## Background
Owners of private pools want the floor and walls kept clean by the filter pump they already have, with no cable in the water. They need a suction pool cleaner that drives itself, scrubs what it passes over and sends the dirt up its hose to the filter.

## Goals
- Clean a strip at least 250 mm wide in one pass, by scrubbing as well as suction.
- Travel at 8 m/min or more at a flow of 6 m³/h; pumps give 4.5 to 8 m³/h.
- Work on floors and walls.
- Change course unaided, in a pattern that does not repeat within 30 minutes.
- Take in leaves, sand and stones up to 6 mm.
- Let the owner clear a blockage and take off the hose without tools.

## Constraints
- The pump's suction is the only source of power. Suction at the head must stay below 0.15 bar, even if the head is stalled.
- The hose is 38 mm corrugated polyethylene pool hose, 42 mm over its crests with a bore of 36.8 mm. It must be free to turn on the head.
- Without its hose the head is at most 460 mm wide and 250 mm long. It weighs at most 3.5 kg dry.
- Lowered into the water it sinks by itself and lands ready to run.
- It is lifted out by the hose: 100 N upward. Whatever the owner opens must bear 60 N on its free edge when open.
- It runs for several hours a day in chlorinated or salted water up to 35 °C, with sand in it, and lies in the sun between runs.
- Volume: 100,000 a year.
- The maker has moulding, machining, sheet metal and assembly shops and its own toolroom. Suppliers offer castings, extrusions, rubber, foam, wire goods, bearings, electrical goods and standard hardware.

---

## What the water has to pay for

The head should weigh little under water, and its own suction should hold it down. I plan for 1.5 N of weight and about 4 N of suction under the inlet, an estimate to be tested. With a friction of 0.6 the tracks slip at (1.5 + 4) × 0.6 = 3.3 N. On a wall, 4 × 0.6 = 2.4 N of grip carries the 1.5 N.

## Design decisions

1. **Tracks on a small pulley.** A 75 mm wheel driven at 100 rpm would run at 23.6 m/min, so it would need a reducer. A track round a 27 mm pulley runs at 2π × 15 mm × 100 = 9.4 m/min without one. Slipping both tracks takes only 3.3 N × 0.015 m = 0.05 N·m. Each EPDM loop is moulded 2 % short and stretched over the pulley and two wheels, so there is no tensioner. It pulls with about 8.5 N.

2. **A turbine with rocking paddles.** A fixed blade 53 mm wide needs a return passage just as wide, and the water would take that way too. Here four paddles sit in pairs on two crossed shafts, the two of a pair square to each other. One faces the flow while the other returns edge-on through a 9.4 mm slot, which soft wipers narrow to 6 mm. At 0.03 bar, a paddle of about 1,250 mm² at a radius of 39 mm gives 3,000 Pa × 0.00125 m² × 0.039 m = 0.15 N·m. If no water leaked past, 6 m³/h would turn it at over 300 rpm. I count on 100.

3. **A relief valve in the hose connector.** At 0.11 bar the stalled turbine gives about 0.55 N·m, and that is the load for the gears behind it. The valve's spring presses with 11 N on a ring of about 1,230 mm², so it lifts at 0.09 bar. At its full lift of 5 mm it holds 0.11 bar, as long as its slots pass the surplus.

4. **Two upright impellers.** A brush roll would lie across the inlet's way and need its own belt. Two impellers, 164 mm apart, sweep inward along the front and bring dirt to an inlet on the centre line. A pair of bevel gears turns each from the turbine's own shaft. Each carries two TPE brushes and two TPU fins.

5. **The inlet's sole, 8 mm above the floor.** Lower, it would hold the head down harder, but 6 mm stones must pass. It fills the room between the impellers, and its ends turn up to 14 mm to ride over seams and drains. Behind the inlet a soft TPE strip, 54 mm wide, hangs from three studs and scrubs the middle, which the brushes miss. Its two ribs are moulded 1 mm lower than the treads, so that they press on the floor with about 0.1 N.

6. **Steering by two gearboxes that drift apart.** If both tracks reversed in step, the head would shuttle on one line. In each gearbox the output gear swings between two facing mitre gears, moved by a cam. Three stages slow the cam: (51/11)³ = 99.7 turns in gearbox A. The last wheel of B has 50 teeth, so B gains one turn in 50 and the pattern repeats after about 50 minutes at 100 rpm. Cam A holds full forward mesh for 296° of its turn, cam B for 302°.

7. **Sliding mesh instead of a dog clutch.** A clutch would keep the gears in mesh but adds sliding pieces that sand can jam. The price is that the teeth run on their tips for a moment at each shift.

8. **Gears for the stall.** If one gearbox takes all 0.55 N·m, its mitres (module 1.25, 18 teeth, face 5.3 mm) see 0.55/0.0094 = 59 N at mid-face. The root stress is 59/(5.3 × 1.04 × 0.34) = 31 MPa, about half of acetal's yield stress. Acetal also runs wet without grease.

9. **Materials for pool and sun.** Covers, guards and impellers are ASA, the inner housings ABS. Shafts are stainless 316. The 24 ball bearings have acetal races and glass balls. The cuff is HDPE, so that the polyethylene hose can be spin-welded into it.

10. **A body that floods.** Six foam floats stand high and two stainless discs hang low, so the head should land on its tracks. Holes in the shaft troughs, gearboxes and impellers let air out and sand through.

11. **A lid over the turbine.** It opens by 90° on a rear hinge when the front latch is pressed. The catch stands square to the latch's pivot, so an upward pull does not open it.

## How the pieces are made

- **Housings, covers, wheels and gears:** injection moulded. The volume pays for the tools, and each piece is shaped for one main draw, with slides where needed.
- **Gears on hexagon shafts:** drive, impeller and output gears are moulded round their shafts. A 2.5 mm cross hole locks each one.
- **Paddle rims:** TPU moulded through holes in the acetal core, since the two do not bond.
- **Pressed bearing seats:** a 2.8 mm land without draft grips with 0.08 mm of interference; the rest is drafted.
- **Tracks and floats:** moulded rubber loops and closed-cell foam.
- **Metal pieces:** shafts, sleeves and ballast are sawn from bar or tube. The paddle shafts are bent from flat bar, and the two springs are coiled from wire.
- **Bought:** hose, bearings, pins, screws and washers.

There are no cables. The water's route is inlet, lower housing, turbine chamber, upper housing, swivel, connector, cuff and hose.

## Order of assembly

1. Build both gearboxes, the turbine with its drive shafts, and the latch on the middle housing.
2. Put ballast, floats, bearings and impeller spindles into the chassis. Press on the impellers while an anvil backs the spindles.
3. Lower in the lower housing, then the turbine.
4. Screw on the track guards. Slide in each gearbox, turning its pulley until the tongue finds the jaws.
5. Snap on the wheels and stretch the tracks over them.
6. Screw down the middle housing, which also locks the gearboxes.
7. Fit front and rear covers, the lid and its hinge pins, the shoulders, the shrouds and the inlet, and push the scrubbing strip's studs into the sole.
8. Clip on the connector and twist in the hose.

## Check against the brief

Two changes required below are not yet in the model: it still has the small valve slots and the narrow connector, and springs of stainless 304.

- **Strip of 250 mm:** met for the width. It is about 297 mm over the brushes, but they do not reach the middle 31 mm, and their strokes, π × 15 mm = 47 mm apart, leave gaps up to about 24 mm from the centre line. The scrubbing strip covers 27 mm to each side of it. The gaps at the outer edges are no wider, so at least 2 × (82 + 82 − 24) = 280 mm is scrubbed. The strip's drag, by estimate 0.1 × 0.6 = 0.06 N, has to be tested against the grip on walls, forward and in reverse.
- **8 m/min at 6 m³/h:** to be tested. It is 9.4 m/min if the turbine holds 100 rpm.
- **Walls:** to be tested. Brushes and strip take 0.4 N off the tracks, so only (4 − 0.4) × 0.6 − 1.5 = 0.7 N of grip is left for the drag of the hose and the scrubbing strip.
- **Pattern over 30 minutes:** to be tested. It repeats after about 50 minutes at 100 rpm, and about 37 at 8 m³/h if the speed follows the flow. Above about 165 rpm it would fall short, and the timing gears would need more reduction.
- **Leaves, sand, 6 mm stones:** the 8 mm under the sole lets the stones in. Their way past the paddles is to be tested.
- **No tools:** met for the hose: two levers free the connector and a 40° twist frees the cuff. For blockages, to be tested. The latch opens the lid, but the middle housing stays screwed down, so what sticks under it must be reached through its openings or the inlet.
- **Below 0.15 bar:** missed if a blockage shuts the inlet. The valve holds 0.11 bar at full lift only while the slots can bleed the surplus, roughly 2.4 m³/h. A stalled head on a strong pump may need more: up to 8 m³/h, where the slots pass 2.4 × √(0.15/0.11) = 2.8 m³/h at the limit. Before release, the slots and the whole way past the valve need at least four times their area, for 4 × 2.4 = 9.6 m³/h at 0.11 bar, so that the gears' load stays at 0.55 N·m. That takes a wider connector, and its flow has to be tested.
- **Hose:** met for the fit: its 42 mm crests are welded into a 41.4 mm groove in the cuff, whose inner wall fits the 36.8 mm bore. The swivel has 0.2 mm of play around it and 0.3 mm along it; whether it stays free with sand in it is to be tested.
- **460 × 250 mm:** met, 412 mm over the wheel caps and about 215 mm long.
- **3.5 kg:** met by estimate, 3.1 kg with 0.56 m of hose.
- **Sinking upright:** to be tested. Trapped air of about 130 cm³ leaves only some 15 g of the 145 g under water. If the head hangs at the surface, it needs more vents, since more ballast would cost grip on walls.
- **100 N lift:** to be tested. The connector's two strips see 100/(2 × 1.2 × 18) = 2.3 MPa, and the cuff's two HDPE pins 50/(3.8 × 1.1) = 12 MPa, but the lid's four lugs bite only about 0.6 mm into the swivel collar. What tolerances leave of that must be worked out, and the lugs deepened if it is too little.
- **60 N on the open lid:** to be tested. At 139 mm from the hinge it makes about 8.3 N·m, which meets the stops at a lever of about 14 mm, so each takes some 298 N. The stress in ledges, hinge pins and lugs is still to be calculated.
- **Water, sand and sun:** to be tested. Strong chlorine attacks acetal, and each shift wears the mitres' tips. Salted water pits the two springs' stainless 304, so they must change to 316. The impellers' vanes end at a radius of 35 mm and clear their wells by about 1 mm at the top; at 36 mm it would be only 0.1 mm, and they could rub.
- **100,000 a year:** the processes suit it; cycle times are still to be tested.

design.py (build123d, millimetres) builds the pieces and their assembly, and ends with product, the parts list, where each made piece names the folder of its shop programs. Its other words: bodies: what moves as one, the first standing still; joins: how the copies of a body hold; joints: a tree, each at 0 in the pose drawn; stops: copies that meet at the end of a range; couples: gears, screws, belts and cables; followers: pushed along until they touch; rolls: how it runs on the floor; springs: their two ends; order: each copy with the way it comes from, and how far; show: about six seconds of the product at work; along: threaded on before the wire is fixed; yearly: how many are made in a year; spec: the ratings, loads, sizes and flows of such a product; drives: what moves each axis. Part 1 of 3:

FILE: design.py
"""Tracked suction pool cleaner: a paddle turbine drives two scrubbing impellers and, through two reversing gearboxes, two tracks."""

from bisect import bisect
from functools import cache
from itertools import accumulate
from math import acos, asin, atan2, copysign, cos, degrees, hypot, pi, radians, sin, sqrt, tan

from build123d import *


# An outline is a list of (u, v) or (u, v, corner radius); of a symmetric one, the right half is given.

# ---- Mouldings and screws
WALL, SKIN = 2.5, 3  # of the inner housings; of the deck and all covers
DRAFT, RIB_DRAFT = 1, 0.6
LAND, PRESS = 2.8, 0.08  # a moulded seat grips on a short land without draft, with this interference
SEAM, SEAM_LEAN = 0.4, 0.7  # gap between two covers; what draft adds to the front one
SCREW_D, SCREW_PILOT, SCREW_CLEAR, SCREW_GRIP, BOSS_D = 3.5, 2.8, 3.9, 12, 7.5
SMALL_SCREW_D, SMALL_PILOT, SMALL_CLEAR = 2.9, 2.3, 3.2
END_SCREW_D, END_SCREW_LENGTH = 3, 6  # M3 in the end of a shaft
WASHER = (3.2, 9, 0.8)  # ISO 7093 M3
HEX = 6  # across the flats of every driven shaft
PLAY, PIVOT_PLAY, AXIAL_PLAY = 0.1, 0.3, 0.3  # of a shaft in its hole, of lid and latch on their pins, of a shaft between two bearings
LEAD_IN = 0.7  # chamfer on a shaft's end and at the mouth of its hole
END_GAP = 0.3  # a shaft stops so far short of its washer, so that the end screw clamps what is on it
ANCHOR_D = 2.5  # the cross hole that locks a gear which is moulded on its shaft
GATE_REACH, GATE_WIDTH, GATE_DEPTH = 8, 3, 0.6  # the notch that sinks a gate under a thrust face

VENT_D, VENT_X = 6, 62  # a hole in each trough's floor drains it and lets the air out of the impeller's well
DOME_DRAIN_D, DOME_DRAIN_R = 4, 15.5  # water and sand leave the impeller's dome above the brush arms
CASE_VENTS, CASE_VENT_DEPTH = [(19, 26, 130.3, 134.2), (15, 19, 61, 65.5)], 7  # notches in the gearbox's joint, high and low

# ---- Main axes
HALF_WIDTH = 205
SHAFT_Z = 112  # turbine, drive shafts, layshafts and pulleys
AXLE_Y, AXLE_Z = 56, 43.5
IMPELLER_X = 82
SWIVEL_Y = 4
HINGE_Y, HINGE_Z, HINGE_PIN_D, HINGE_PIN_X, HINGE_PIN_LENGTH, LID_OPEN = 66, 119, 4, 34.6, 16, 90
LATCH_Y, LATCH_Z, LATCH_PIN_D, LATCH_PIN_LENGTH, LATCH_SWING = -65, 119, 4, 45, 12

# ---- Bearings as bore, outside, width: ISO 15 sizes 6801 and 6001
BEARING = (12, 21, 5)
TURBINE_BEARING = (12, 28, 8)

# ---- Hull, from which the covers are cut
HULL = [  # x, reach to the front, reach to the rear, top, rise of the lid's dome, fullness of the arch
    (0, 112, 98, 156, 27, 3),
    (35, 108.5, 96, 155, 18, 3),
    (70, 100, 92, 153, 5, 3),
    (105, 90, 87, 151, 1, 3),
    (140, 81, 84, 148.5, 0, 2.8),
    (175, 76, 83, 145.5, 0, 2.4),
    (210, 72, 83, 141, 0, 2.1),
]
HULL_BASE, DOME_REACH = 50, 78
NOSE_PROUD, NOSE_TOP, NOSE_DEPTH, NOSE_FULLNESS, NOSE_BACK, NOSE_FLARE = 2.5, 70, 55, 2.2, 66, 5
NOSE = [(0, 66), (58.5, 71.5), (45, 50), (35, 34), (26, 8), (0, 8)]  # right half, seen from the front
NOSE_RIBS, NOSE_RIB_PITCH, NOSE_RIB_TOP, NOSE_RIB_WIDTH, NOSE_RIB_HEIGHT = 8, 8.4, 47, 3, 1.2
NOSE_RIB_CLOSING = 0.72  # share of the pitch that is left at the foot
COVER_FOOT = 57
LOWER_SEAM = [(62, COVER_FOOT), (85, 81, 150), (108, 111, 80), (115, 124), (115.4, 127.5)]  # between front cover and shoulder
UPPER_SEAM = [LOWER_SEAM[-1], (115, 131), (107, 146), (107, 165)]
SHOULDER_EDGE = [(60, 58), (100, 73, 120), (153, 74)]  # its lower edge, seen from the front
REAR_SEAM_X = 92
LID_EDGE = [(0, -73), (52, -71, 220), (108, -49), (141, -30, 3), (138, 8, 60), (127, 31, 6), (92, 40), (50, 43, 20), (32, 66, 25), (0, 66)]
LID_FIELD, LID_FIELD_DEPTH = [(0, -64), (9, -64, 4), (13, -46, 4), (0, -46)], 0.6  # the sunk field behind the latch
LID_SWING_GAP = 3  # behind the lid
GRIP = [(0, 107), (40, 108, 200), (82, 111, 3), (90, 133, 3), (40, 130.5, 200), (0, 129.5)]  # the scoop under the latch
GRIP_DEPTH, GRIP_SLOPE = 1.5, 0.5
BADGE = [(0, 70), (31, 71, 3), (44, 97, 1.5), (0, 96)]
BADGE_DEPTH, BADGE_THICK, BADGE_PEG_X, BADGE_PEG_Z, BADGE_PEG_D = 1.4, 1.2, 22, 84, 3
LOUVRES, LOUVRE_FIRST, LOUVRE_STEP, LOUVRE_HEIGHT = 7, (69, 74), (5.2, 9.5), 4
SHOULDER_PLAN = [(50, -125), (154, -125), (170, -72, 40), (202, -19, 40), (202, 55, 30), (184, 110), (50, 110)]
SHOULDER_LEAN, SHOULDER_BLEND, ARCH_X = 2, 7, 153
SHOULDER_VENTS, SHOULDER_VENT_SIZE = [(57.5, 111.5), (63.5, 104.5)], (5, 4.4)  # two small windows at the rear end of its flank
TRACK_ARCH = [(0, 135.5), (17, 135.5, 22), (72, 91), (130, 91), (130, 40), (0, 40)]  # cut from the shoulder, seen from the side
LATCH_HALF, LATCH_NOTCH_Z = 18, 123
HINGE_NOTCH_HALF, HINGE_NOTCH_Z = 53, 108
TAB_Z, TAB_WIDTH, TAB_FLOOR, TAB_WALL, FRONT_POST, REAR_POST = 75, 14, 2.2, 1.9, (63, -56), (63, 33)
FRONT_TAB_HEIGHT, REAR_TAB_HEIGHT, TAB_HEEL = 13, 6, 30  # a lift by the grip presses the front tabs' heels on two rests
TOWER_X, TOWER_Y, TOWER_TOP = 128, 60, 116  # the shoulders stand on these

# ---- Chassis
DECK_Z, DECK_HALF, DECK_END, NOSE_GAP = 44.5, 64, 155.5, 47
VAULT = [(43, DECK_Z), (66, 57, 90), (106, 62, 8), (134, 56, 90), (DECK_END + 10, 41)]  # the deck arches over each impeller
BROW_R = 104
BROW_EDGE = [(25, 36), (66, 48, 90), (106, 48, 60), (135, 40, 60), (160, 22)]  # the shroud hangs under it
WELL = [(0, 30), (52, 30), (34, 62, 6), (0, 62)]  # the bell over the impeller's dome
SKIRT_R, SKIRT_Z = 72, 34
END_WALL_HALF, END_WALL_Z = 40, 23
TROUGH_R, TROUGH_START, TROUGH_END = 16.5, 47, 114  # the drive shaft lies in it
BULKHEAD_TOP, BULKHEAD_START, BULKHEAD_END, BULKHEAD_THICK = 104, 72, 152, 2.2
HOUSING_POST, ARM_POST = (40, 46), (99, 26.5)  # for the turbine housings and their arms
GUARD_BOSS, GUARD_BOSS_END, PLATE_BOSS_Z = (14, 30), 165.5, 54
IMPELLER_BEARINGS_Z = (56, 86)
SHROUD_BOSS_R, SHROUD_BOSS_ANGLES = 81, (-108, -58)
INLET_SCREW_Y = 32
BALLAST_Y, BALLAST_D, BALLAST_LENGTH, BALLAST_SCREW = 50, 25, 8, 19  # it hangs under the deck
FLOAT_Z, FLOAT_POST_D, FLOAT_POST_HEIGHT = 62, 10, 42
FLOAT_AT, FLOAT_SIZE, FLOAT_CROWN = (92.5, 50.5), (42, 36), [(19, 45), (-2, 73.5, 20), (-19, 80)]  # one in each quarter
END_FLOAT_AT, END_FLOAT_SIZE, END_FLOAT_CROWN = (133.5, -39.5), (37, 24), [(13, 63), (0, 73, 20), (-13, 77)]  # one beside each gearbox

# ---- Shrouds, inlet, guards and side plates
SHROUD = [(75, 19), (90, 19, 5), (100, 36, 40), (103.5, 54)]  # radius and height of the outside
SHROUD_TIP = [(33.3, 10), (33, 22), (47, 43)]
INLET_Z, INLET_SEAT_Z, INLET_BORE = 8, 20, 33.4  # its sole, and the seats of its screws
INLET_HALF, INLET_WIDTH, INLET_SWEEP_R = 65, 92, 63  # the sole fills the room that the impellers leave
INLET_SOLE = [(0, INLET_Z), (52, INLET_Z, 30), (INLET_HALF, 14)]  # its ends turn up to ride over seams and drains
# The scrubbing strip, seen from the side, is drawn as the floor bends it; its two ribs are moulded 1 lower and press with about 0.1 N
SCRUBBER = [(40, INLET_Z), (45, INLET_Z), (55.5, 2.7), (62, 2.4), (62, 0), (60.5, 0), (60, 1.2), (57.5, 1.2), (57, 0), (55.5, 0), (54.5, 1.5),
    (44, 6.5), (40, 6.5)]
SCRUBBER_WIDTH, SCRUBBER_STUDS = 54, [(-20, 42.5), (0, 42.5), (20, 42.5)]
GUARD_X = 156
GUARD_EDGE = [(0, 17), (40, 13, 60), (78, 14, 38), (100, 46, 40), (90, 88, 1), (77, 89, 1), (72, 60.5, 6), (0, 60.5)]
GUARD_INSIDE = [(GUARD_X, 0), (GUARD_X, 62, 40), (163, 100)]
GUARD_OUTSIDE = [(161, 0), (169, 36, 60), (169, 68, 40), (171, 84), (175, 86), (175, 100)]
GUARD_LIP_Z = 85  # the underside of each lip clears the stretched track by 2
PLATE_X = 166
GUARD_RIB, GUARD_PAD_D = 2.2, 11.5  # two ribs tie the axles against the track's pull, and a pad bears on the chassis
GUARD_RIBS = [(GUARD_BOSS, GUARD_BOSS_END + WALL), ((20, 58.8), PLATE_X - 0.5)]  # the knee and the top of each
PLATE_EDGE = [(-13, 41, 5), (13, 41, 5), (20, 62, 8), (56, 66, 5), (56, 92, 5), (32, 112, 5), (-26, 112, 5), (-50, 84, 5), (-48, 66, 5), (-20, 62, 8)]
PLATE_NOTCH_R = 21.2
PLATE_SEAMS, PLATE_SEAM_SIZE = (-28, 38), (1.6, 1)  # upright grooves beside the boss: where, and width and depth
TEARDROP, TEARDROP_END = [(-7.5, 45.3, 7.8), (7.5, 45.3, 7.8), (15, 87, 12), (-15, 87, 12)], 200  # the boss between the wheels

# ---- Tracks, wheels and pulleys
TRACK_WIDTH, TRACK_BAND, TREAD_HEIGHT, TREAD_RIBS, TREAD_WAVE = 34, 3, 3, 40, 5
TREAD_FOOT, TREAD_TIP, TREAD_RUNOUT = 8, 4, 0.92  # beyond this share of the width the ribs run out square, and leave no feather edge
TRACK_TEETH, TOOTH_WIDTH, TOOTH_HEIGHT, TOOTH_FOOT, TOOTH_TIP = 63, 8, 2.8, 4, 2.4
TRACK_BITE = 2  # the loop is drawn as moulded, so far into wheels and pulley: stretched on by nearly 2 %, it pulls with 8.5 N
TRACK_X = HALF_WIDTH - TRACK_WIDTH / 2
WHEEL_R, WHEEL_RIM, WHEEL_FACE, WHEEL_HUB_R, CAP_R = 37.5, 4.6, 3, 16.5, 14
SPOKE_PAIRS, SPOKE_ANGLE = 3, 27  # each pair stands about a narrow window
WHEEL_GROOVE, WHEEL_BEARINGS_Z = 10, (-13, 6)
WHEEL_PIN_D, BARB = 11.2, 0.55  # where the pin snaps into the guard
NARROW_WINDOW = [(14, -19), (37, -24), (37, 24), (14, 19)]  # radius, angle, corner
WIDE_WINDOW = [(14, 35), (31.5, 32.5, 6), (36.5, 60, 18), (31.5, 87.5, 6), (14, 85)]
MARKER_LIP, MARKER_BARB = 0.8, 0.3  # the plug in one narrow window, by which the owner counts the wheel's turns
PULLEY_R, PULLEY_SPOKES, PULLEY_HUB = 13.5, 5, 14
PULLEY_TEETH = 12  # two to each flat of the shaft, so that the halves line up whichever way they go on

# ---- Turbine and its housings
HUB_R, HUB_END, NECK_D, NECK_END = 26, 20, 14, 36
HUB_SCREW_R, STEM_D, STEM_START, PADDLE_ROCK = 16.5, 9, 17, 90
PADDLE_R, PADDLE_ARC, PADDLE_CORNER, PADDLE_CORE, PADDLE_RIM, RIM_WIDTH, RIM_LAP = 54, 23, 9, 2.4, 4.6, 8.6, 3.6
RIM_KEY_D, RIM_KEYS = 2, [(0, 47), (9.5, 46), (19, 42.9), (15, 35.5), (10, 30.2)]  # the rim is moulded through these holes of the core
CRANK_BAR = (2.5, 3.5)  # oblong, so that the two paddles of a shaft fit only square to each other
CRANK_HALF, CRANK_FLAT, CRANK_BEND_R, CRANK_SLOPE, CRANK_ANGLE = 36, 10, 4, 3, 45
STOP_REACH, STOP_RIB, STOP_RIB_FOOT = 10, 2, 6.1  # two lugs on each stem meet ribs in the hub when the paddle faces the flow
CHAMBER_R, CHAMBER_HALF = 55.5, 30.5
CHEEK_GAP, CHEEK_WALL, HUB_GAP = 1, 2.2, 0.6  # the cheeks close the chamber beside the paddles
DUCT_BORE, DUCT_Z, OUTLET_BORE = 38, 36, 32
SLOT = (-5.5, 3.9)  # the returning paddle passes edge-on between these
WIPER_Y, WIPER_LIP, WIPER_SIZE, WIPER_STUD, WIPER_STUD_D = -40.5, 3, (14, 24, 1.5), (10, 7), 3.4  # they narrow the slot
RAMP = [(29, 6), (SLOT[1], -19)]  # turns the paddle over
FLANGE = [(0, -64), (32, -64, 20), (46, -50, 6), (46, 50, 6), (32, 64, 20), (0, 64)]
JOINT_Z = SHAFT_Z + WALL
LID_TOWER, LID_TOWER_TOP = (41, 29), 150
FRAME_X, FRAME_THICK, FRAME_TOP, FRAME_FRONT_TOP, FRAME_HOOP_R = 50.6, 3, 128, 121.5, 28  # the middle housing's rim carries hinge and latch
FRAME_EDGE = [(0, -83), (26, -81, 20), (FRAME_X, -56, 8)]
KNUCKLE_X, BEAM_X, BEAM_END, BEAM_TOP, LID_STOP = 41, 43.8, 47.2, 147, 16  # the lid's hinge arms and the reach of their stop
CATCH_Y, CATCH_Z, LATCH_SPRING_Y, LATCH_SPRING_TOP = -62, 138, -76, 135
CATCH_RIB_X, CATCH_RAKE = 11.5, tan(radians(13))  # the catch stands square to the latch's pivot, so that a pull cannot open it
LATCH_TOP = [(-93.8, 129), (-84, 139.5, 30), (-75, 143.5), (-73.5, 141), (CATCH_Y - 0.2, 141), (CATCH_Y + 3.2, CATCH_Z + 0.2)]  # button and loop
LATCH_UNDERSIDE = [(CATCH_Y + 3.2, CATCH_Z + 0.1 - 3.5 * CATCH_RAKE), (CATCH_Y - 0.3, CATCH_Z + 0.1), (-75.5, CATCH_Z + 0.1), (-77, 139.2),
    (-82.5, 136.6, 16), (-94, 125.8)]
LATCH_SPRING = dict(wire=0.6, outer=7, active_coils=8, free_length=28)

# ---- Drive shafts and impellers
BEVEL = (1.75, 16, 6)  # module, teeth, face width
BEVEL_NOSE = 16  # the long hub on the turbine's side; the teeth face outward
DRIVE_SHAFT, DRIVE_ANCHOR = (22, 107.8), 58
DRIVE_BEARING_X, COUPLING_JAWS, COUPLING_END, TONGUE, TONGUE_WIDTH = 100.5, 109, 114, 3.6, 10.6
CARRIER_Z, CARRIER_THICK = 16, 3
IMPELLER_SHAFT, IMPELLER_ANCHOR = (CARRIER_Z + END_GAP, 103), 93
IMPELLER_TOP = 62  # here the end screw clamps it against the sleeve of its gear
DOME = [(13, 19), (29, 31, 28), (31, 52)]
VANES, VANE_R = 8, 35
IMPELLER_POSE = [tooth * 360 / BEVEL[1] for tooth in (-5 / 6, 1 / 6)]  # right and left, a whole tooth apart
BRUSH_R, BRUSH_LENGTH, BRUSH_FLAPS, BRUSH_SLIT, BRUSH_WALL = 42, 32, 3, 1.2, 2.5
BRUSH_SLEEVE, ARM_WIDTH, ARM_BARB = 20, 9, 1.2  # each brush is pushed over the barbed end of an arm
BRUSH_TIP = -1.5  # as moulded, below the tread; the twelve soft flaps (70 Shore A) press on the floor with about 0.3 N in all
BRUSH_SOLE = [(9.5, 10.5), (14, 6), (19.5, 2.6), (25.5, 0.6), (31, 0)]  # behind the arm and above the tip; a rib stands under each step
BRUSH_THICK, BRUSH_RIB = 3, 1.4
BRUSH_LEAN = degrees(-BRUSH_TIP / BRUSH_SOLE[-1][0])  # the floor bends the flaps up by this about their arm
FIN_TIP, FIN_LIP = 2, 1.4  # the fins clear the floor
FIN_R, FIN_TANG, FIN_THICK = 22, 12, 3  # two fins and two brushes to an impeller

# ---- Gearboxes
LAY_X, LAY_D, LAY_FLAT = 140, 5, 1.5
MITRE = (1.25, 18, 5.3)
JAW_D, JAW_LENGTH = 9.4, 6  # the two lay gears drive each other by jaws; the layshaft's flats only turn the timing train
SHIFT, SHIFTER_ARM, PIVOT_D, PIVOT_LENGTH = 4, 42, 4, 40  # the pulley goes SHIFT to each side of neutral
SHIFTER_SWING = degrees(asin(SHIFT / SHIFTER_ARM))
PIVOT_Z = SHAFT_Z - sqrt(SHIFTER_ARM**2 - SHIFT**2)
PULLEY_Y = 2 * SHIFT
MODULE, PINION_TEETH, WHEEL_TEETH, PINION_SHIFT, GEAR_FACE = 0.8, 11, 51, 0.35, 4
CAM_WHEEL_TEETH = {"A": 51, "B": 50}
CAM_REVERSE = {"A": 8, "B": 2}  # degrees of the cam's turn in full reverse mesh
CAM_Z = SHAFT_Z - MODULE * (PINION_TEETH + WHEEL_TEETH) / 2
CAM_R, CAM_RAMP, CAM_HUB_D, CAM_KEY, CAM_PIN_LENGTH = 13, 28, 10, 8, 60  # one ramp leads from full mesh through neutral to full mesh
CAM_NOSE_D, CAM_NOSE = 7.4, 0.6  # the cam ends round where the second timing wheel passes it
FORK_PIN_D, FORK_PIN_LENGTH, FORK_HALF, FORK_R, FORK_PLAY = 3, 10, 3.3, 10.5, 0.05  # steel pins; their tips stand FORK_R from the cam's axis
FORK_ARM = CAM_Z - PIVOT_Z
STACK_Y, STACK_STEP = 26, 4.5
SHOULDER_D, CUP_WALL = 14, 2.2  # what bears on a bearing's inner ring; round its outer ring
LAY_BEARINGS_Y, INPUT_BEARINGS_X = (-18.4, 40.4), (114.5, 121.6)
SLEEVE_D, SLEEVE_WALL, SLEEVE_X = 9, 1, 155.5  # the steel journal of the pulley shaft
CASE_FRONT, CASE_REAR, CASE_INNER, CASE_OUTER = -13.2, 39.3, 117.5, 163
SHIFTER_BOSS_D, SHIELD_D, SHIELD_BORE, SHIELD_THICK = 14, 33, 12.8, 1.5  # the shield rides on the boss and covers its slot in the case
SHIELD_X, BOSS_END = CASE_OUTER + WALL + 0.2, TRACK_X - TRACK_WIDTH / 2 + 0.3  # its hub lies between the boss's shoulder and the pulley
CASE_EDGE = [(CASE_FRONT, 64.5, 8), (CASE_REAR, 64.5, 3), (CASE_REAR, 134.5, 3), (24, 134.5, 3), (22, 127, 3), (CASE_FRONT, 127, 8)]
CASE_SECTION = [(CASE_INNER, 64, 22), (CASE_OUTER, 64, 2), (CASE_OUTER, 135, 12), (CASE_INNER, 135, 22)]
CASE_SCREWS, PLATE_SCREWS = [(-20.5, 80), (47, 130), (47, 74)], [(-23.5, 95), (47, 89)]
PULLEY_SHAFT, PULLEY_ANCHOR = (149, TRACK_X + PULLEY_HUB - END_GAP), 152.5
PRONG_Y, PRONG_TIP, PRONG_DEPTH, PRONG_NOTCH = (10.8, 15.2), 106.5, 6, (109.5, 112.1)  # two prongs lie in the trough, locked by the middle housing

# ---- Swivel, connector and hose
LID_NECK_R, LID_NECK_TOP, LUGS, LUG_Z, LUG_WIDTH = 26, 193, 4, 186, 13
COLLAR_Z, COLLAR_TOP, COLLAR_R = 182, 199.5, 29.5
SWIVEL_R, SWIVEL_FLANGE_R, SWIVEL_GROOVE, SWIVEL_TOP, SWIVEL_FLUTES = 19.7, 23.5, (201, 206.6), 221, 8
HOOK_BITE = 2  # of each lever under the swivel's head
HOOK_X, HOOK_Z = SWIVEL_R - HOOK_BITE, SWIVEL_GROOVE[1] - 0.1
CONNECTOR = [(22.3, 207), (22.6, 224, 6), (30.5, 235, 10), (31.3, 245)]
CONNECTOR_TOP, CAP_CEILING, CAP_TOP, CAP_R_TUBE, CAP_BORE_R = 245, 256, 284, 23, 29.8
LEVER = [(HOOK_X, HOOK_Z), (HOOK_X, 205.9), (SWIVEL_R, 202.7), (27, 202.7, 4), (32, 215, 30), (32, 229.5, 1), (29.4, 229.5, 1), (29.4, 215.6, 27),
    (25.8, HOOK_Z)]
LEVER_HALF = 10
# Each lever hangs on an upright strip right over its hook, so that a pull cannot swing it open. Its web stands lower for that, since
# a split mould cannot undercut the swivel's groove
LEVER_HINGE_X, LEVER_BRIDGE_Z = (20, 21.3), (214.4, 216.6)
LEVER_RIB = [(20.4, HOOK_Z - 1), (26.5, HOOK_Z - 1), (30.2, 215), (20.4, 215)]
WELD_BITE, SCARF = 0.2, 0.7  # the stock that melts in the welds of cap and hose; the cap meets the connector on a scarf of 45 degrees
BLEED_SLOTS, BLEED_PITCH, BLEED_Z = 9, 4, (233.5, 241.5)
INDICATOR = [(-6.5, 224), (6.5, 224), (0, 231.5, 1)]  # the window through which the valve shows
VALVE_LIFT, VALVE_FLOOR, VALVE_FOOT, VALVE_SEAT_Z, VALVE_SEAT_R, VALVE_BRIM = 5, 235, 223, CONNECTOR_TOP + 1.5, 27, 1.6
VALVE_SPRING = dict(wire=1.8, outer=44, active_coils=2, free_length=39)  # it lifts from 0.09 to 0.11 bar of suction
BAYONET_Z, BAYONET_TURN, BAYONET_PIN_D = 272, 40, 4
OVAL, OVAL_RIM, OVAL_HEIGHT = (15, 7.5), 2.2, 1.2  # the raised rim round each slot
CUFF_R, CUFF_TOP, CUFF_FLUTES = 25.4, 301, 8
HOSE_CREST, HOSE_ROOT, HOSE_BORE, HOSE_PITCH = 21, 19, 18.4, 4.5  # 38 mm pool hose
HOSE_START, HOSE_RISE, HOSE_BEND_R, HOSE_LEAN, HOSE_RIBS = 287, 14, 300, 18.8, 125

TOP, SIDE, FRONT = Plane.XY, Plane.YZ, Plane.XZ  # heights on them run along +z, +x and -y
LEFT = Rot(0, 0, 180)  # what both sides share stands on the left turned half round


# ======== Sketches and features


def outline(points, plane=TOP, at=0.0, grow=0.0):
    """A sketch through points (u, v) or (u, v, corner radius), grown outward by grow."""
    corners = [Vector(p[0], p[1], at) for p in points]
    hand = copysign(1, sum(a.X * b.Y - a.Y * b.X for a, b in zip(corners, corners[1:] + corners[:1])))
    marks = []
    for k, corner in enumerate(corners):
        into, out = (corner - corners[k - 1]).normalized(), (corners[(k + 1) % len(corners)] - corner).normalized()
        turn = atan2(into.cross(out).Z, into.dot(out))
        outward = Vector((into + out).Y, -(into + out).X).normalized() * hand
        corner += outward * (grow / cos(turn / 2))
        if len(points[k]) < 3 or abs(turn) < 1e-4:
            marks.append([corner])
            continue
        convex = copysign(1, turn * hand)
        radius = max(points[k][2] + grow * convex, 0.3)
        run = radius * tan(abs(turn) / 2)
        marks.append([corner - into * run, corner - outward * (convex * radius * (1 / cos(turn / 2) - 1)), corner + out * run])
    edges = []
    for mark, following in zip(marks, marks[1:] + marks[:1]):
        edges += [Edge.make_three_point_arc(*mark)] if len(mark) > 1 else []
        edges.append(Edge.make_line(mark[-1], following[0]))
    return plane * Face(Wire(edges))


def both(half):
    """A whole outline from its right half, whose ends lie on the middle line."""
    ends = [[p] if abs(p[1] - q[1]) > 1e-6 else [] for p, q in ((half[0], half[1]), (half[-1], half[-2]))]
    return ends[0] + half[1:-1] + ends[1] + [(-p[0], *p[1:]) for p in half[-2:0:-1]]


def box(u0, u1, v0, v1, radius=0):
    return [(u, v, radius) if radius else (u, v) for u, v in ((u0, v0), (u1, v0), (u1, v1), (u0, v1))]


def polar(radius, angle, centre=(0, 0)):
    return (centre[0] + radius * cos(radians(angle)), centre[1] + radius * sin(radians(angle)))


def hexagon(flats):
    return [polar(flats / sqrt(3), 60 * k) for k in range(6)]


def prism(points, start, end, plane=TOP, draft=DRAFT, grow=0.0):
    """An outline extruded from start to end; it narrows on the way by draft."""
    foot = outline(points, plane, start, grow)
    with BuildPart() as feature:
        if draft:
            loft([foot, outline(points, plane, end, grow - abs(end - start) * tan(radians(draft)))], ruled=True)
        else:
            extrude(foot, amount=end - start, dir=plane.z_dir)
    return feature.solid()


def spindle(points, middle, half, plane=TOP, draft=DRAFT, grow=0.0):
    """An outline drafted away to both sides of its middle plane."""
    thin = grow - half * tan(radians(draft))
    with BuildPart() as feature:
        loft([outline(points, plane, middle + side * half, thin if side else grow) for side in (-1, 0, 1)], ruled=True)
    return feature.solid()


def turned(points, centre=(0, 0), plane=TOP, grow=0.0):
    """An outline of (radius, height) revolved about the normal of plane."""
    with BuildPart() as feature:
        revolve(outline(points, FRONT, 0, grow), Axis.Z)
    return plane * Pos(*centre) * feature.solid()


def peg(diameter, start, end, centre=(0, 0), plane=TOP, draft=DRAFT):
    """A round boss or hole from start to end; it narrows on the way by draft."""
    return turned([(0, start), (diameter / 2, start), (diameter / 2 - abs(end - start) * tan(radians(draft)), end), (0, end)], centre, plane)


def rod(diameter, start, end, centre=(0, 0), plane=TOP):
    return peg(diameter, start, end, centre, plane, 0)


def seat(diameter, floor, mouth, centre=(0, 0), plane=TOP):
    """The room for a bearing that is pressed in: a land at the floor, and a lead-in from the mouth."""
    radius, way = (diameter - PRESS) / 2, copysign(1, mouth - floor)
    return turned([(0, floor), (radius, floor), (radius, floor + way * LAND), (radius + abs(mouth - floor) * tan(radians(DRAFT)), mouth), (0, mouth)],
        centre, plane)


def spigot(diameter, shoulder, tip):
    """The outline, as (radius, height), of a neck that is pressed into a bearing."""
    radius, way = (diameter + PRESS) / 2, copysign(1, tip - shoulder)
    narrow = radius - (abs(tip - shoulder) - LAND) * tan(radians(DRAFT))
    return [(radius, shoulder), (radius, shoulder + way * LAND), (narrow, tip - way * 0.5), (narrow - 0.4, tip)]


def socket(points, land, start, end, grow=0.0):
    """A hole for a shaft of this outline: it has its size from land to LAND further on, and opens by draft to both ends."""
    flare = lambda z: grow + max(land - z, z - land - LAND, 0) * tan(radians(RIB_DRAFT))
    with BuildPart() as feature:
        loft([outline(points, TOP, z, flare(z)) for z in sorted({round(z, 3) for z in (start, land, land + LAND, end)})], ruled=True)
    return feature.solid()


def lead_in(diameter, mouth, way):
    """The chamfer at the mouth of a hole that goes in along way."""
    radius = diameter / 2
    return turned([(0, mouth), (radius + LEAD_IN, mouth), (radius - LEAD_IN, mouth + 2 * way * LEAD_IN), (0, mouth + 2 * way * LEAD_IN)])


def gate_notch(end, angle=0):
    """The notch across the upper end of a hub; the gate stands on its floor."""
    return Rot(0, 0, angle) * prism(box(0, GATE_REACH, -GATE_WIDTH / 2, GATE_WIDTH / 2), end, end - GATE_DEPTH, draft=10)


def brick(x0, x1, y0, y1, z0, z1):
    return prism(box(x0, x1, y0, y1), z0, z1, draft=0)


def ball(radius, height=0.0):
    return Pos(0, 0, height) * Rot(0, 90, 0) * Rot(0, 0, 135) * Solid.make_sphere(radius)


def cut(*tools):
    add(list(tools), mode=Mode.SUBTRACT)


def keep(tool):
    add(tool, mode=Mode.INTERSECT)


def common(first, *others):
    with BuildPart() as shared:
        add(first)
        for other in others:
            keep(other)
    return shared.part


def around(count, shape, start=0.0):
    return [Rot(0, 0, start + 360 * k / count) * shape for k in range(count)]


def paired(shape, plane=SIDE):
    return [shape, shape.mirror(plane)]


def corners(x, y):
    return [(x, y), (x, -y), (-x, y), (-x, -y)]


def pilot(mouth, way, centre, plane=TOP, grip=SCREW_GRIP, diameter=SCREW_PILOT):
    """The cored hole for a thread-forming screw that goes in at mouth."""
    return peg(diameter + 0.1, mouth - way / 2, mouth + way * grip, centre, plane, RIB_DRAFT)


# ======== The hull


def quarter(reach, height, fullness, count):
    """Points at even steps on a quarter of a superellipse, from its side to its crown."""
    turns = [k * pi / 800 for k in range(401)]
    fine = [Vector(reach * max(cos(t), 0) ** (2 / fullness) if k < 400 else 0, height * sin(t) ** (2 / fullness)) for k, t in enumerate(turns)]
    run = [0, *accumulate((b - a).length for a, b in zip(fine, fine[1:]))]
    spots = [(bisect(run, s := run[-1] * k / count) - 1, s) for k in range(count)]
    return [fine[i] + (fine[i + 1] - fine[i]) * ((s - run[i]) / (run[i + 1] - run[i])) for i, s in spots] + [fine[-1]]


def lofted(section):
    """A smooth body through one arched section for each row of the hull."""
    wires = []
    for row in [(-r[0], *r[1:]) for r in HULL[:0:-1]] + HULL:
        points = [Vector(row[0], y, z) for y, z in section(*row)]
        wires.append(Wire([Edge.make_spline(points, parameters=list(range(len(points)))), Edge.make_line(points[-1], points[0])]))
    return Solid.make_loft(wires)


@cache
def hull(depth=0.0, dome=False, scoop=False):
    """The hull, depth under its skin; with the lid's dome, or leaning back as the floor of the grip."""

    def section(x, front, rear, top, rise, fullness):
        lean, high = tan(radians(DRAFT)), top - HULL_BASE - depth
        ahead, behind = (quarter(reach - depth, high, fullness, 9) for reach in (front, rear))
        points = [(way * p.X * (1 - lean * p.Y / arc[0].X), HULL_BASE + p.Y) for way, arc, part in ((-1, ahead, ahead), (1, behind, behind[-2::-1]))
            for p in part]
        if dome:
            return [(y, z + rise * max(1 - ((y - SWIVEL_Y) / DOME_REACH) ** 2, -0.1) * (z > HULL_BASE)) for y, z in points]
        return [(y + scoop * (GRIP_DEPTH + GRIP_SLOPE * (z - GRIP[0][1])), z) for y, z in points]

    return lofted(section)


@cache
def belly(depth=0.0):
    """The body under the hull, from which both noses are cut."""

    def section(x, front, rear, *_):
        ahead, behind = (quarter(reach + NOSE_PROUD - NOSE_DEPTH - depth, NOSE_DEPTH - depth, NOSE_FULLNESS, 7) for reach in (front, rear))
        floor = [(NOSE_DEPTH * k / 4, NOSE_TOP - NOSE_DEPTH + depth) for k in range(-3, 4)]
        return [(-NOSE_DEPTH - p.X, NOSE_TOP - p.Y) for p in ahead] + floor + [(NOSE_DEPTH + p.X, NOSE_TOP - p.Y) for p in behind[::-1]]

    return lofted(section)


def through(points, way, grow=0.0, draft=0):
    """An outline, seen from the front, carried through the front (way 1) or the rear (way -1) of the hull."""
    return prism(points, way * 125, way * 20, FRONT, draft, grow)


@cache
def lid_opening():
    return prism(both([(x, y + LID_SWING_GAP * (y > 0), *corner) for x, y, *corner in LID_EDGE]), 125, 200, draft=-DRAFT)


@cache
def cover_body(way, depth=0.0):
    """The solid behind the skin of the front (way 1) or rear (way -1) cover."""
    inside = 5 * (depth > 0)
    with BuildPart() as body:
        add(common(hull(depth), prism(box(-130 - inside, 130 + inside, COVER_FOOT, 170), way * 125, way * (25 - inside), FRONT,
            -RIB_DRAFT * (depth > 0))))
        add(common(belly(depth), prism(both(NOSE), way * (NOSE_BACK - inside), way * 120, FRONT, NOSE_FLARE,
            inside * tan(radians(NOSE_FLARE)) - depth)))
        if way > 0:
            cut(prism(both(GRIP), 112, 50, FRONT, DRAFT, depth).cut(hull(depth, scoop=True)))
    return body.part


def nose_ribs(way):
    spots = [NOSE_RIB_PITCH * (k - (NOSE_RIBS - 1) / 2) for k in range(NOSE_RIBS)]
    half, foot = NOSE_RIB_WIDTH / 2, NOSE_TOP - NOSE_DEPTH + 0.3
    strips = [[(x * NOSE_RIB_CLOSING - half, foot), (x * NOSE_RIB_CLOSING + half, foot), (x + half, NOSE_RIB_TOP, 1), (x - half, NOSE_RIB_TOP, 1)]
        for x in spots]
    ribs = Compound([prism(strip, way * NOSE_BACK, way * 115, FRONT, RIB_DRAFT) for strip in strips])
    return common(ribs, belly(-NOSE_RIB_HEIGHT)).cut(belly(WALL / 2))


def cover_tabs(way, post, height, heel=0):
    """Two channels that reach in over the chassis' posts, each with a screw hole."""
    x, y = post
    tail, half, inner = heel + 4, TAB_WIDTH / 2, TAB_WIDTH / 2 - TAB_WALL
    channel = [(-half, 0), (half, 0), (half, height), (inner, height), (inner, TAB_FLOOR), (-inner, TAB_FLOOR), (-inner, height), (-half, height)]
    tab = prism([(x + u, TAB_Z + v) for u, v in channel], -y - way * tail, way * 108, FRONT, -RIB_DRAFT, -tail * tan(radians(RIB_DRAFT)))
    return paired(common(tab, hull(WALL / 2)).cut(rod(SCREW_CLEAR, TAB_Z - 3, TAB_Z + 5, post)))


def make_front_cover():
    with BuildPart() as cover:
        add(cover_body(1))
        cut(cover_body(1, SKIN))
        keep(through(both([(0, 0), (LOWER_SEAM[0][0], 0), *LOWER_SEAM, *UPPER_SEAM[1:], (0, 165)]), 1, -SEAM / 2 - SEAM_LEAN, -RIB_DRAFT))
        cut(lid_opening())
        cut(through(box(-LATCH_HALF - 0.5, LATCH_HALF + 0.5, LATCH_NOTCH_Z, 170), 1, 0.8, RIB_DRAFT))
        for k in range(LOUVRES):
            x, z = (first + k * step for first, step in zip(LOUVRE_FIRST, LOUVRE_STEP))
            cut(*paired(prism([(x, z - LOUVRE_HEIGHT / 2, 1), (130, z - LOUVRE_HEIGHT / 2), (130, z + LOUVRE_HEIGHT / 2),
                (x + 2, z + LOUVRE_HEIGHT / 2, 1)], 105, 50, FRONT, RIB_DRAFT)))
        cut(through(both(BADGE), 1).cut(hull(BADGE_DEPTH)))
        cut(*[rod(BADGE_PEG_D, 95, 115, (side * BADGE_PEG_X, BADGE_PEG_Z), FRONT) for side in (1, -1)])
        add(nose_ribs(1))
        add(cover_tabs(1, FRONT_POST, FRONT_TAB_HEIGHT, TAB_HEEL))
    return cover.part


def make_badge():
    with BuildPart() as badge:
        add(common(through(both(BADGE), 1, -0.8), hull(BADGE_DEPTH - BADGE_THICK - 0.02)))
        cut(hull(BADGE_DEPTH - 0.02))
        add(paired(common(rod(BADGE_PEG_D - 0.2, HULL[0][1] - 7, HULL[0][1], (BADGE_PEG_X, BADGE_PEG_Z), FRONT),
            hull(BADGE_DEPTH - BADGE_THICK / 2))))
    return badge.part


def make_rear_cover():
    with BuildPart() as cover:
        add(cover_body(-1))
        cut(cover_body(-1, SKIN))
        keep(prism(both([(0, 0), (LOWER_SEAM[0][0], 0), LOWER_SEAM[0], (REAR_SEAM_X, 70), (REAR_SEAM_X, 165), (0, 165)]), -30, -110, FRONT, RIB_DRAFT,
            -SEAM / 2))
        cut(lid_opening())
        cut(through(box(-HINGE_NOTCH_HALF, HINGE_NOTCH_HALF, HINGE_NOTCH_Z, 170, 6), -1, 0, RIB_DRAFT))
        add(nose_ribs(-1))
        add(cover_tabs(-1, REAR_POST, REAR_TAB_HEIGHT))
    return cover.part


@cache
def shoulder_body(depth=0.0):
    """The solid behind the shoulder's skin: the end of the hull, trimmed in plan, with a blend along the trim."""
    plan = [(x - 10 * (depth > 0 and x < 60), *rest) for x, *rest in SHOULDER_PLAN]
    with BuildPart() as body:
        add(hull(depth))
        keep(prism(plan, HULL_BASE - 5, 160, draft=SHOULDER_LEAN, grow=-depth))
        skin = body.faces().sort_by(SortBy.AREA)[-1]
        fillet([edge for edge in skin.edges() if edge.center().X > ARCH_X and edge.center().Z > HULL_BASE + 1], SHOULDER_BLEND - depth)
    return body.part


def shoulder_undersides():
    """What lies under the shoulder's edges: the brows, the track and the jog in the front seam."""
    brows = prism([(30, 30), (30, SHOULDER_EDGE[0][1]), *SHOULDER_EDGE, (215, SHOULDER_EDGE[-1][1]), (215, 30)], -130, 130, FRONT, 0)
    track = prism(both(TRACK_ARCH), ARCH_X, 215, SIDE, 0)
    jog = through([(30, UPPER_SEAM[0][1]), *UPPER_SEAM, (30, 165)], 1, SEAM / 2)
    return [brows, track, jog]


def shoulder_vents():
    width, height = SHOULDER_VENT_SIZE
    return [prism(box(y - width / 2, y + width / 2, z - height / 2, z + height / 2, 1), 191, 220, SIDE, -DRAFT) for y, z in SHOULDER_VENTS]


@cache
def make_right_shoulder():
    with BuildPart() as shoulder:
        add(shoulder_body())
        cut(shoulder_body(SKIN))
        for underside in shoulder_undersides():
            cut(underside)
        cut(through([(0, COVER_FOOT), *LOWER_SEAM, (0, LOWER_SEAM[-1][1])], 1, SEAM / 2))
        cut(prism([(0, 40), (REAR_SEAM_X, 40), (REAR_SEAM_X + 1.2, 165), (0, 165)], 21, -130, FRONT, 0))
        cut(lid_opening(), *shoulder_vents())
        for side in (1, -1):
            add(common(peg(BOSS_D, TOWER_TOP, 150, (TOWER_X, side * TOWER_Y), draft=-RIB_DRAFT), hull(WALL / 2)))
            cut(pilot(TOWER_TOP, 1, (TOWER_X, side * TOWER_Y)))
    return shoulder.part


def make_left_shoulder():
    with BuildPart() as shoulder:
        add(make_right_shoulder())
        mirror(about=SIDE, mode=Mode.REPLACE)
    return shoulder.part


def lug_windows():
    """An opening under each lug of the lid's neck, through which the core reaches it."""
    window = prism(box(-LUG_WIDTH / 2 - 0.5, LUG_WIDTH / 2 + 0.5, -LID_NECK_R - 2, -LID_NECK_R + 4), LUG_Z, 168, draft=-DRAFT)
    return [Pos(0, SWIVEL_Y) * w for w in around(LUGS, window)]


def lid_room(depth):
    return hull(depth, dome=True).fuse(peg(2 * (LID_NECK_R - depth), LID_NECK_TOP - depth, 160, (0, SWIVEL_Y), draft=-DRAFT))


def make_lid():
    with BuildPart() as lid:
        add(common(lid_room(0), prism(both(LID_EDGE), 130, 200, grow=-SEAM / 4)))
        cut(lid_room(SKIN))
        cut(rod(OUTLET_BORE + 4.4, 170, 200, (0, SWIVEL_Y)))
        cut(prism(both(LID_FIELD), 140, 180, draft=-DRAFT).cut(hull(LID_FIELD_DEPTH, dome=True)))
        lug = common(turned([(LID_NECK_R - 1, LUG_Z), (LID_NECK_R + 1.1, LUG_Z), (LID_NECK_R + 1.1, LUG_Z + 2),
            (LID_NECK_R - 1, LID_NECK_TOP - 0.5)]), prism(box(-LUG_WIDTH / 2, LUG_WIDTH / 2, -30, 0), LUG_Z, LID_NECK_TOP))
        add([Pos(0, SWIVEL_Y) * one for one in around(LUGS, lug)])
        cut(*lug_windows())
        for spot in corners(*LID_TOWER):
            add(common(peg(BOSS_D, LID_TOWER_TOP, 185, spot, draft=-RIB_DRAFT), hull(WALL / 2, dome=True)))
            cut(pilot(LID_TOWER_TOP, 1, spot, grip=13))
    return lid.part


# ======== Chassis and what is screwed under it


def vault(depth=0.0, reach=130):
    """All that lies under the chassis' deck, depth below its top."""
    return prism(both([(0, -20), (VAULT[-1][0] + 40, -20), (VAULT[-1][0] + 40, VAULT[-1][1]), *VAULT[::-1], (0, DECK_Z)]), -reach, reach, FRONT, 0,
        -depth)


def well(depth=0.0):
    foot, crown = WELL[1], WELL[2]
    return turned([(0, foot[1] - depth), (foot[0] - depth * 0.6, foot[1] - depth), (crown[0] - depth * 0.6, crown[1] - depth, crown[2] - depth),
        (0, crown[1] - depth)], (IMPELLER_X, 0))


def under_brow(grow=0.0):
    return prism([(BROW_EDGE[0][0], 0), *BROW_EDGE, (BROW_EDGE[-1][0], 0)], -130, 130, FRONT, 0, grow)


def shroud_screws():
    return [polar(SHROUD_BOSS_R, angle, (IMPELLER_X, 0)) for angle in SHROUD_BOSS_ANGLES]


def chassis_posts():
    """Where the right half's screw posts stand, and how high."""
    ways = (1, -1)
    return [((HOUSING_POST[0], way * HOUSING_POST[1]), SHAFT_Z - WALL) for way in ways] + [((ARM_POST[0], way * ARM_POST[1]), SHAFT_Z)
        for way in ways] + [(FRONT_POST, TAB_Z - 0.05), (REAR_POST, TAB_Z - 0.05)]


def tower_rooms():
    return [peg(7.6, TOWER_TOP - 3, 30, (TOWER_X, way * TOWER_Y), draft=-DRAFT) for way in (1, -1)]


def bulkheads():
    """The walls of one quarter: beside the turbine, round the impeller to the shoulder's tower, and on to the track."""
    half, radius, flare = BULKHEAD_THICK / 2, hypot(TOWER_X - IMPELLER_X, TOWER_Y), (BULKHEAD_TOP - 40) * tan(radians(RIB_DRAFT))
    hoop = turned([(radius - half - flare, 40), (radius + half + flare, 40), (radius + half, BULKHEAD_TOP), (radius - half, BULKHEAD_TOP)],
        (IMPELLER_X, 0))
    wall = lambda *sides: prism(box(*sides), BULKHEAD_TOP, 40, draft=-RIB_DRAFT)
    return [wall(TROUGH_START + 0.4, TROUGH_START + 0.4 + 2 * half, TROUGH_R + 1, DECK_HALF - 3), common(hoop, wall(BULKHEAD_START, TOWER_X, 30, 90)),
        wall(TOWER_X, BULKHEAD_END, TOWER_Y - half, TOWER_Y + half)]

def make_chassis():
    centre, (low, high) = (IMPELLER_X, 0), IMPELLER_BEARINGS_Z
    race, width = BEARING[1] / 2, BEARING[2]
    with BuildPart() as chassis:
        # what stands on the deck
        add(prism(box(TROUGH_START, TROUGH_END, -TROUGH_R - 2, TROUGH_R + 2, 2), SHAFT_Z, 40, draft=-RIB_DRAFT))
        cut(prism(box(TROUGH_START + 1.8, DRIVE_BEARING_X + 1.2, -TROUGH_R, TROUGH_R, 1), SHAFT_Z + 1, 39, draft=RIB_DRAFT))
        cut(prism(box(DRIVE_BEARING_X + width - 1.2, TROUGH_END + 5, -PRONG_Y[1] - 0.15, PRONG_Y[1] + 0.15, 1), SHAFT_Z + 1, 39, draft=RIB_DRAFT))
        cut(rod(2 * race, DRIVE_BEARING_X, TROUGH_END, (0, SHAFT_Z), SIDE), rod(16, TROUGH_START - 2, TROUGH_START + 4, (0, SHAFT_Z), SIDE))
        add([peg(BOSS_D, top, 40, spot, draft=-1.3) for spot, top in chassis_posts()])
        add([prism(box(ARM_POST[0] - 0.8, ARM_POST[0] + 0.8, *sorted((way * (TROUGH_R + 1), way * (ARM_POST[1] - 2)))), SHAFT_Z, 40, draft=-RIB_DRAFT)
            for way in (1, -1)])
        add([peg(11.6, TOWER_TOP, 40, (TOWER_X, way * TOWER_Y), draft=-DRAFT) for way in (1, -1)])
        add([wall for one in bulkheads() for wall in paired(one, FRONT)])
        rest, rest_top = (FRONT_POST[0], FRONT_POST[1] + TAB_HEEL), TAB_Z + (TAB_HEEL - 4) * tan(radians(RIB_DRAFT))
        add(peg(BOSS_D, rest_top, 40, rest, draft=-DRAFT))
        # the deck, its brows and the impeller's well
        plan = common(peg(2 * BROW_R, 63, 15, centre),
            brick(NOSE_GAP, DECK_END, -130, 130, 15, 70)).fuse(brick(0, NOSE_GAP + 1, -DECK_HALF, DECK_HALF, 15, 70))
        add(common(plan, vault()))
        add(well())
        for spot, top in chassis_posts():
            cut(pilot(top, -1, spot), peg(3.6, top - SCREW_GRIP - 2, 38, spot, draft=-1.2))
        cut(vault(SKIN), well(SKIN), peg(3.6, rest_top - WALL, 50, rest, draft=-DRAFT))
        brow = turned([(BROW_R - 3, 63), (BROW_R, 63), (BROW_R - 48 * tan(radians(DRAFT)), 15), (BROW_R - 2.4, 15)], centre)
        add(common(brow, vault(WALL / 2), prism(box(NOSE_GAP, DECK_END, -130, 130), DECK_Z, 15,
            draft=0).fuse(brick(NOSE_GAP, DECK_END, -130, 130, DECK_Z, 70))).cut(under_brow()))
        skirt = turned([(SKIRT_R, SKIRT_Z), (SKIRT_R + 1.6, SKIRT_Z), (SKIRT_R + 2, 63), (SKIRT_R - 0.4, 63)], centre)
        add(common(skirt, vault(WALL / 2), prism(box(NOSE_GAP - 12, DECK_END - 0.5, -90, 90), 63, SKIRT_Z)))
        # the impeller's tower
        add(turned([(0, low), (race + 2.3, low), (race + 2.6, WELL[2][1] - 1), (race + 2.1, high + width), (0, high + width)], centre))
        cut(seat(2 * race, low + width, low - 1, centre), seat(2 * race, high, high + width + 1, centre), peg(2 * race - 2.2, high, low, centre))
        cut(rod(VENT_D, low, WELL[2][1] + 1, (VENT_X, 0)))
        # the end wall
        add(prism([(DECK_END - 2.6, DECK_Z + 1), (DECK_END - 2.3, END_WALL_Z), (DECK_END, END_WALL_Z), (DECK_END, DECK_Z + 1)], -END_WALL_HALF,
            END_WALL_HALF, FRONT, 0))
        add(prism([(DECK_END - 2.8, DECK_Z), (DECK_END - 2.5, PLATE_BOSS_Z + 6), (DECK_END, PLATE_BOSS_Z + 6), (DECK_END, DECK_Z)], -8, 8, FRONT, 0))
        for spot, end in [((0, PLATE_BOSS_Z), PLATE_X)] + [((way * GUARD_BOSS[0], GUARD_BOSS[1]), GUARD_BOSS_END) for way in (1, -1)]:
            add(peg(BOSS_D + 0.4, DECK_END - 1, end, spot, SIDE))
            cut(pilot(end, -1, spot, SIDE, end - DECK_END + 1.1))
        # bosses under the deck
        hanging = [((x, way * y), SHROUD[0][1] + SKIN) for x, y in shroud_screws() for way in (1, -1)] + [
            ((0, way * INLET_SCREW_Y), INLET_SEAT_Z + WALL) for way in (1, -1)]
        for spot, foot in hanging:
            add(common(peg(BOSS_D, foot, 63, spot, draft=-DRAFT), vault(WALL / 2)))
            cut(pilot(foot, 1, spot), peg(3.2, foot + SCREW_GRIP + 2, 66, spot, draft=-DRAFT))
        # holes and cores
        cut(*tower_rooms(), *[rod(SCREW_CLEAR, TOWER_TOP - 4, TOWER_TOP + 1, (TOWER_X, way * TOWER_Y)) for way in (1, -1)])
        for spot in ((0, BALLAST_Y), (0, -BALLAST_Y)):
            add(peg(BOSS_D + 0.4, DECK_Z - 1, DECK_Z - SKIN + SCREW_GRIP + 1.5, spot))
            cut(pilot(DECK_Z - SKIN, 1, spot))
        cut(rod(DUCT_BORE + 2 * WALL + 1, 35, 50), *[brick(DECK_END - 3.5, 170, way * AXLE_Y - 8, way * AXLE_Y + 8, 30, 55) for way in (1, -1)])
        keep(brick(0, 200, -130, 130, 0, 150))
        mirror(about=SIDE)
        # a post for each float
        spots, top = [*corners(*FLOAT_AT), END_FLOAT_AT, (-END_FLOAT_AT[0], -END_FLOAT_AT[1])], FLOAT_Z + FLOAT_POST_HEIGHT
        add([peg(FLOAT_POST_D, top, 50, spot, draft=-RIB_DRAFT).cut(vault(WALL / 2)) for spot in spots])
        cut(*[peg(FLOAT_POST_D - 4, top - 2, 50, spot, draft=-RIB_DRAFT) for spot in spots])
    return chassis.part


def shroud_body(depth=0.0):
    (inner, foot), *rest = SHROUD
    return turned([(inner - 2 * depth - 10, foot), *rest, (rest[-1][0], rest[-1][1] + 2 * depth + 5),
        (inner - 2 * depth - 10, rest[-1][1] + 2 * depth + 5)], (IMPELLER_X, 0), grow=-depth)


def shroud_outline():
    """Seen from the front: under the brow, between the nose and the track guard."""
    return common(under_brow(-0.3), prism([*SHROUD_TIP, (SHROUD_TIP[-1][0] + 1, 60), (DECK_END - 1, 60), (DECK_END, SHROUD_TIP[0][1])],
        END_WALL_HALF + 2, 125, FRONT, 0))


@cache
def make_right_shroud():
    with BuildPart() as shroud:
        add(shroud_body())
        cut(shroud_body(SKIN), rod(2 * SHROUD[0][0], 0, 70, (IMPELLER_X, 0)))
        keep(shroud_outline())
        cut(*[rod(SCREW_CLEAR, 10, 30, spot) for spot in shroud_screws()])
        cut(rod(7.4, 10, 30, (TOWER_X, -TOWER_Y)))  # the way to the shoulder's screw
    return shroud.part


def make_left_shroud():
    with BuildPart() as shroud:
        add(make_right_shroud())
        mirror(about=SIDE, mode=Mode.REPLACE)
    return shroud.part


def under_sole(rise=0.0):
    """All that lies under the inlet's sole, raised by rise."""
    half = [(y, z + rise, *corner) for y, z, *corner in INLET_SOLE]
    return prism(both([*half, (INLET_HALF + 20, half[-1][1]), (INLET_HALF + 20, -10), (0, -10)]), -60, 60, SIDE, 0)


def inlet_bore(grow=0.0):
    bore, top = INLET_BORE / 2 + grow, DUCT_Z + 9
    return turned([(0, INLET_Z - 1), (bore + 1.9, INLET_Z - 1), (bore + 0.4, INLET_Z + 2, 4), (bore, top), (0, top)])


def inlet_wells(grow=0.0):
    return [peg(7.8 + 2 * grow, INLET_Z - 1, INLET_SEAT_Z + grow, (0, way * INLET_SCREW_Y)) for way in (1, -1)]


def make_inlet():
    bore, top = INLET_BORE / 2, DUCT_Z + 9
    with BuildPart() as inlet:
        add(common(prism(box(-INLET_WIDTH / 2, INLET_WIDTH / 2, -INLET_HALF, INLET_HALF, 8), INLET_Z - 1, INLET_SEAT_Z), under_sole(WALL)))
        cut(*paired(peg(2 * INLET_SWEEP_R - 0.4, INLET_Z - 1, INLET_SEAT_Z, (IMPELLER_X, 0), draft=-DRAFT)))
        add(turned([(0, INLET_Z - 1), (bore + 2.4, INLET_Z - 1), (bore + 1.9, top - 1), (bore + 1.3, top), (0, top)]))
        add(inlet_wells(WALL))
        cut(under_sole(), inlet_bore(), *inlet_wells(), *[rod(SCREW_CLEAR, 0, 30, (0, way * INLET_SCREW_Y)) for way in (1, -1)])
        cut(*[rod(WIPER_STUD_D, 0, 15, spot) for spot in SCRUBBER_STUDS])
    return inlet.part


def make_scrubbing_strip():
    """It hangs under the sole behind the inlet, and its flap trails."""
    half = SCRUBBER_WIDTH / 2
    with BuildPart() as strip:
        add(prism(SCRUBBER, -half, half, SIDE, 0))
        add([barbed_stud(WIPER_STUD_D, INLET_Z - 1, INLET_Z + WALL, spot) for spot in SCRUBBER_STUDS])
    return strip.part


def outboard_of_web(depth):
    return prism([*[(x + depth, *rest) for x, *rest in GUARD_INSIDE], (190, 100), (190, 0)], -120, 120, FRONT, 0)


def guard_body(depth=0.0):
    """The guard as a solid, depth under its outside."""
    return common(prism(both(GUARD_EDGE), 180, 150, SIDE, grow=-depth), outboard_of_web(depth))


def guard_opening():
    """The rim is left off along the top, under the gearbox."""
    return common(prism(box(-81, 81, 56, GUARD_LIP_Z), GUARD_X, 185, SIDE, -DRAFT), outboard_of_web(SKIN))


def guard_rib(knee, top):
    """It runs from axle to axle, level between its two knees."""
    way = [(-AXLE_Y, AXLE_Z), (-knee[0], knee[1]), knee, (AXLE_Y, AXLE_Z)]
    flanks = [(y, z + GUARD_RIB / 2) for y, z in way] + [(y, z - GUARD_RIB / 2) for y, z in way[::-1]]
    return prism(flanks, GUARD_X + SKIN, top, SIDE, RIB_DRAFT)


def make_guard():
    web = GUARD_X + SKIN
    with BuildPart() as guard:
        add(guard_body())
        cut(guard_body(SKIN), guard_opening())
        cut(prism([*GUARD_OUTSIDE, (195, 100), (195, 0)], -120, 120, FRONT, 0))
        add([*[guard_rib(*rib) for rib in GUARD_RIBS], peg(GUARD_PAD_D, GUARD_X, DECK_END, (0, PLATE_BOSS_Z), SIDE)])
        for way in (1, -1):
            axle, end = (way * AXLE_Y, AXLE_Z), TRACK_X + WHEEL_BEARINGS_Z[0]
            add(turned([(0, web - 1), (8.5, web - 1), (8.2, end - 2), (7.3, end - 1), (7.2, end), (0, end)], axle, SIDE))
            cut(peg(WHEEL_PIN_D + 0.06, end, GUARD_X - 1, axle, SIDE, RIB_DRAFT))
            cup = (way * GUARD_BOSS[0], GUARD_BOSS[1])
            add(peg(BOSS_D + 5, web - 1, GUARD_BOSS_END + WALL, cup, SIDE))
            cut(peg(BOSS_D + 0.7, GUARD_X - 1, GUARD_BOSS_END, cup, SIDE), rod(SCREW_CLEAR, GUARD_X, 175, cup, SIDE))
        cut(peg(BOSS_D + 0.9, GUARD_X - 1, PLATE_X, (0, PLATE_BOSS_Z), SIDE, -DRAFT))
    return guard.part


def plate_well():
    return peg(9.4, TEARDROP_END + 1, PLATE_X + SKIN, (0, PLATE_BOSS_Z), SIDE)


def make_side_plate():
    with BuildPart() as plate:
        add(prism(PLATE_EDGE, PLATE_X, PLATE_X + SKIN, SIDE))
        cut(peg(2 * PLATE_NOTCH_R, PLATE_X + 5, PLATE_X - 1, (SHIFT, SHAFT_Z), SIDE))
        width, depth = PLATE_SEAM_SIZE
        cut(*[prism(box(y - width / 2, y + width / 2, 55, SHAFT_Z + 1), PLATE_X + SKIN, PLATE_X + SKIN - depth, SIDE, 5) for y in PLATE_SEAMS])
        add(prism(TEARDROP, PLATE_X + 1, TEARDROP_END, SIDE))
        cut(prism(TEARDROP, PLATE_X - 1, TEARDROP_END - WALL, SIDE,
            grow=-WALL).cut(peg(12.6, PLATE_X - 2, TEARDROP_END, (0, PLATE_BOSS_Z), SIDE, -DRAFT),
            prism(box(-20, 20, 30, PLATE_BOSS_Z - 1), PLATE_X - 2, TEARDROP_END, SIDE, -DRAFT)))
        cut(plate_well())
        cut(*[rod(SCREW_CLEAR, PLATE_X - 1, PLATE_X + 5, spot, SIDE) for spot in [(0, PLATE_BOSS_Z), *PLATE_SCREWS]])
    return plate.part


def make_ballast():
    with BuildPart() as ballast:
        with BuildSketch():
            Circle(BALLAST_D / 2)
            Circle(SCREW_CLEAR / 2, mode=Mode.SUBTRACT)
        extrude(amount=BALLAST_LENGTH)
    return ballast.part


def foam_block(size, crown):
    """A float: its top follows the hull, which keeps it on its post."""
    with BuildPart() as block:
        with BuildSketch():
            RectangleRounded(*size, 8)
        extrude(amount=crown[-1][1], taper=DRAFT)
        keep(prism([(crown[-1][0], -1), (crown[0][0], -1), *crown], -size[0], size[0], SIDE, 0))
        cut(peg(FLOAT_POST_D + 0.4, -1, FLOAT_POST_HEIGHT))
    return block.part


def make_float():
    return foam_block(FLOAT_SIZE, FLOAT_CROWN)


def make_end_float():
    return foam_block(END_FLOAT_SIZE, END_FLOAT_CROWN)


# ======== Tracks, wheels and pulleys


@cache
def track_path():
    """The inside of the unstretched track, seen from the right: (centre, radius, first angle, wrap) of each arc and the run after it."""
    wheels = [((PULLEY_Y, SHAFT_Z - TRACK_BITE), PULLEY_R), *[((way * (AXLE_Y - TRACK_BITE), AXLE_Z), WHEEL_R) for way in (-1, 1)]]
    normals, runs = [], []
    for (a, ra), (b, rb) in zip(wheels, wheels[1:] + wheels[:1]):
        span = hypot(b[0] - a[0], b[1] - a[1])
        normals.append(atan2(b[1] - a[1], b[0] - a[0]) - acos((ra - rb) / span))
        runs.append(sqrt(span**2 - (ra - rb) ** 2))
    return [(centre, radius, normals[k - 1], (normals[k] - normals[k - 1]) % (2 * pi), runs[k]) for k, (centre, radius) in enumerate(wheels)]


def track_length(line):
    return sum((radius + line) * wrap + run for _, radius, _, wrap, run in track_path())
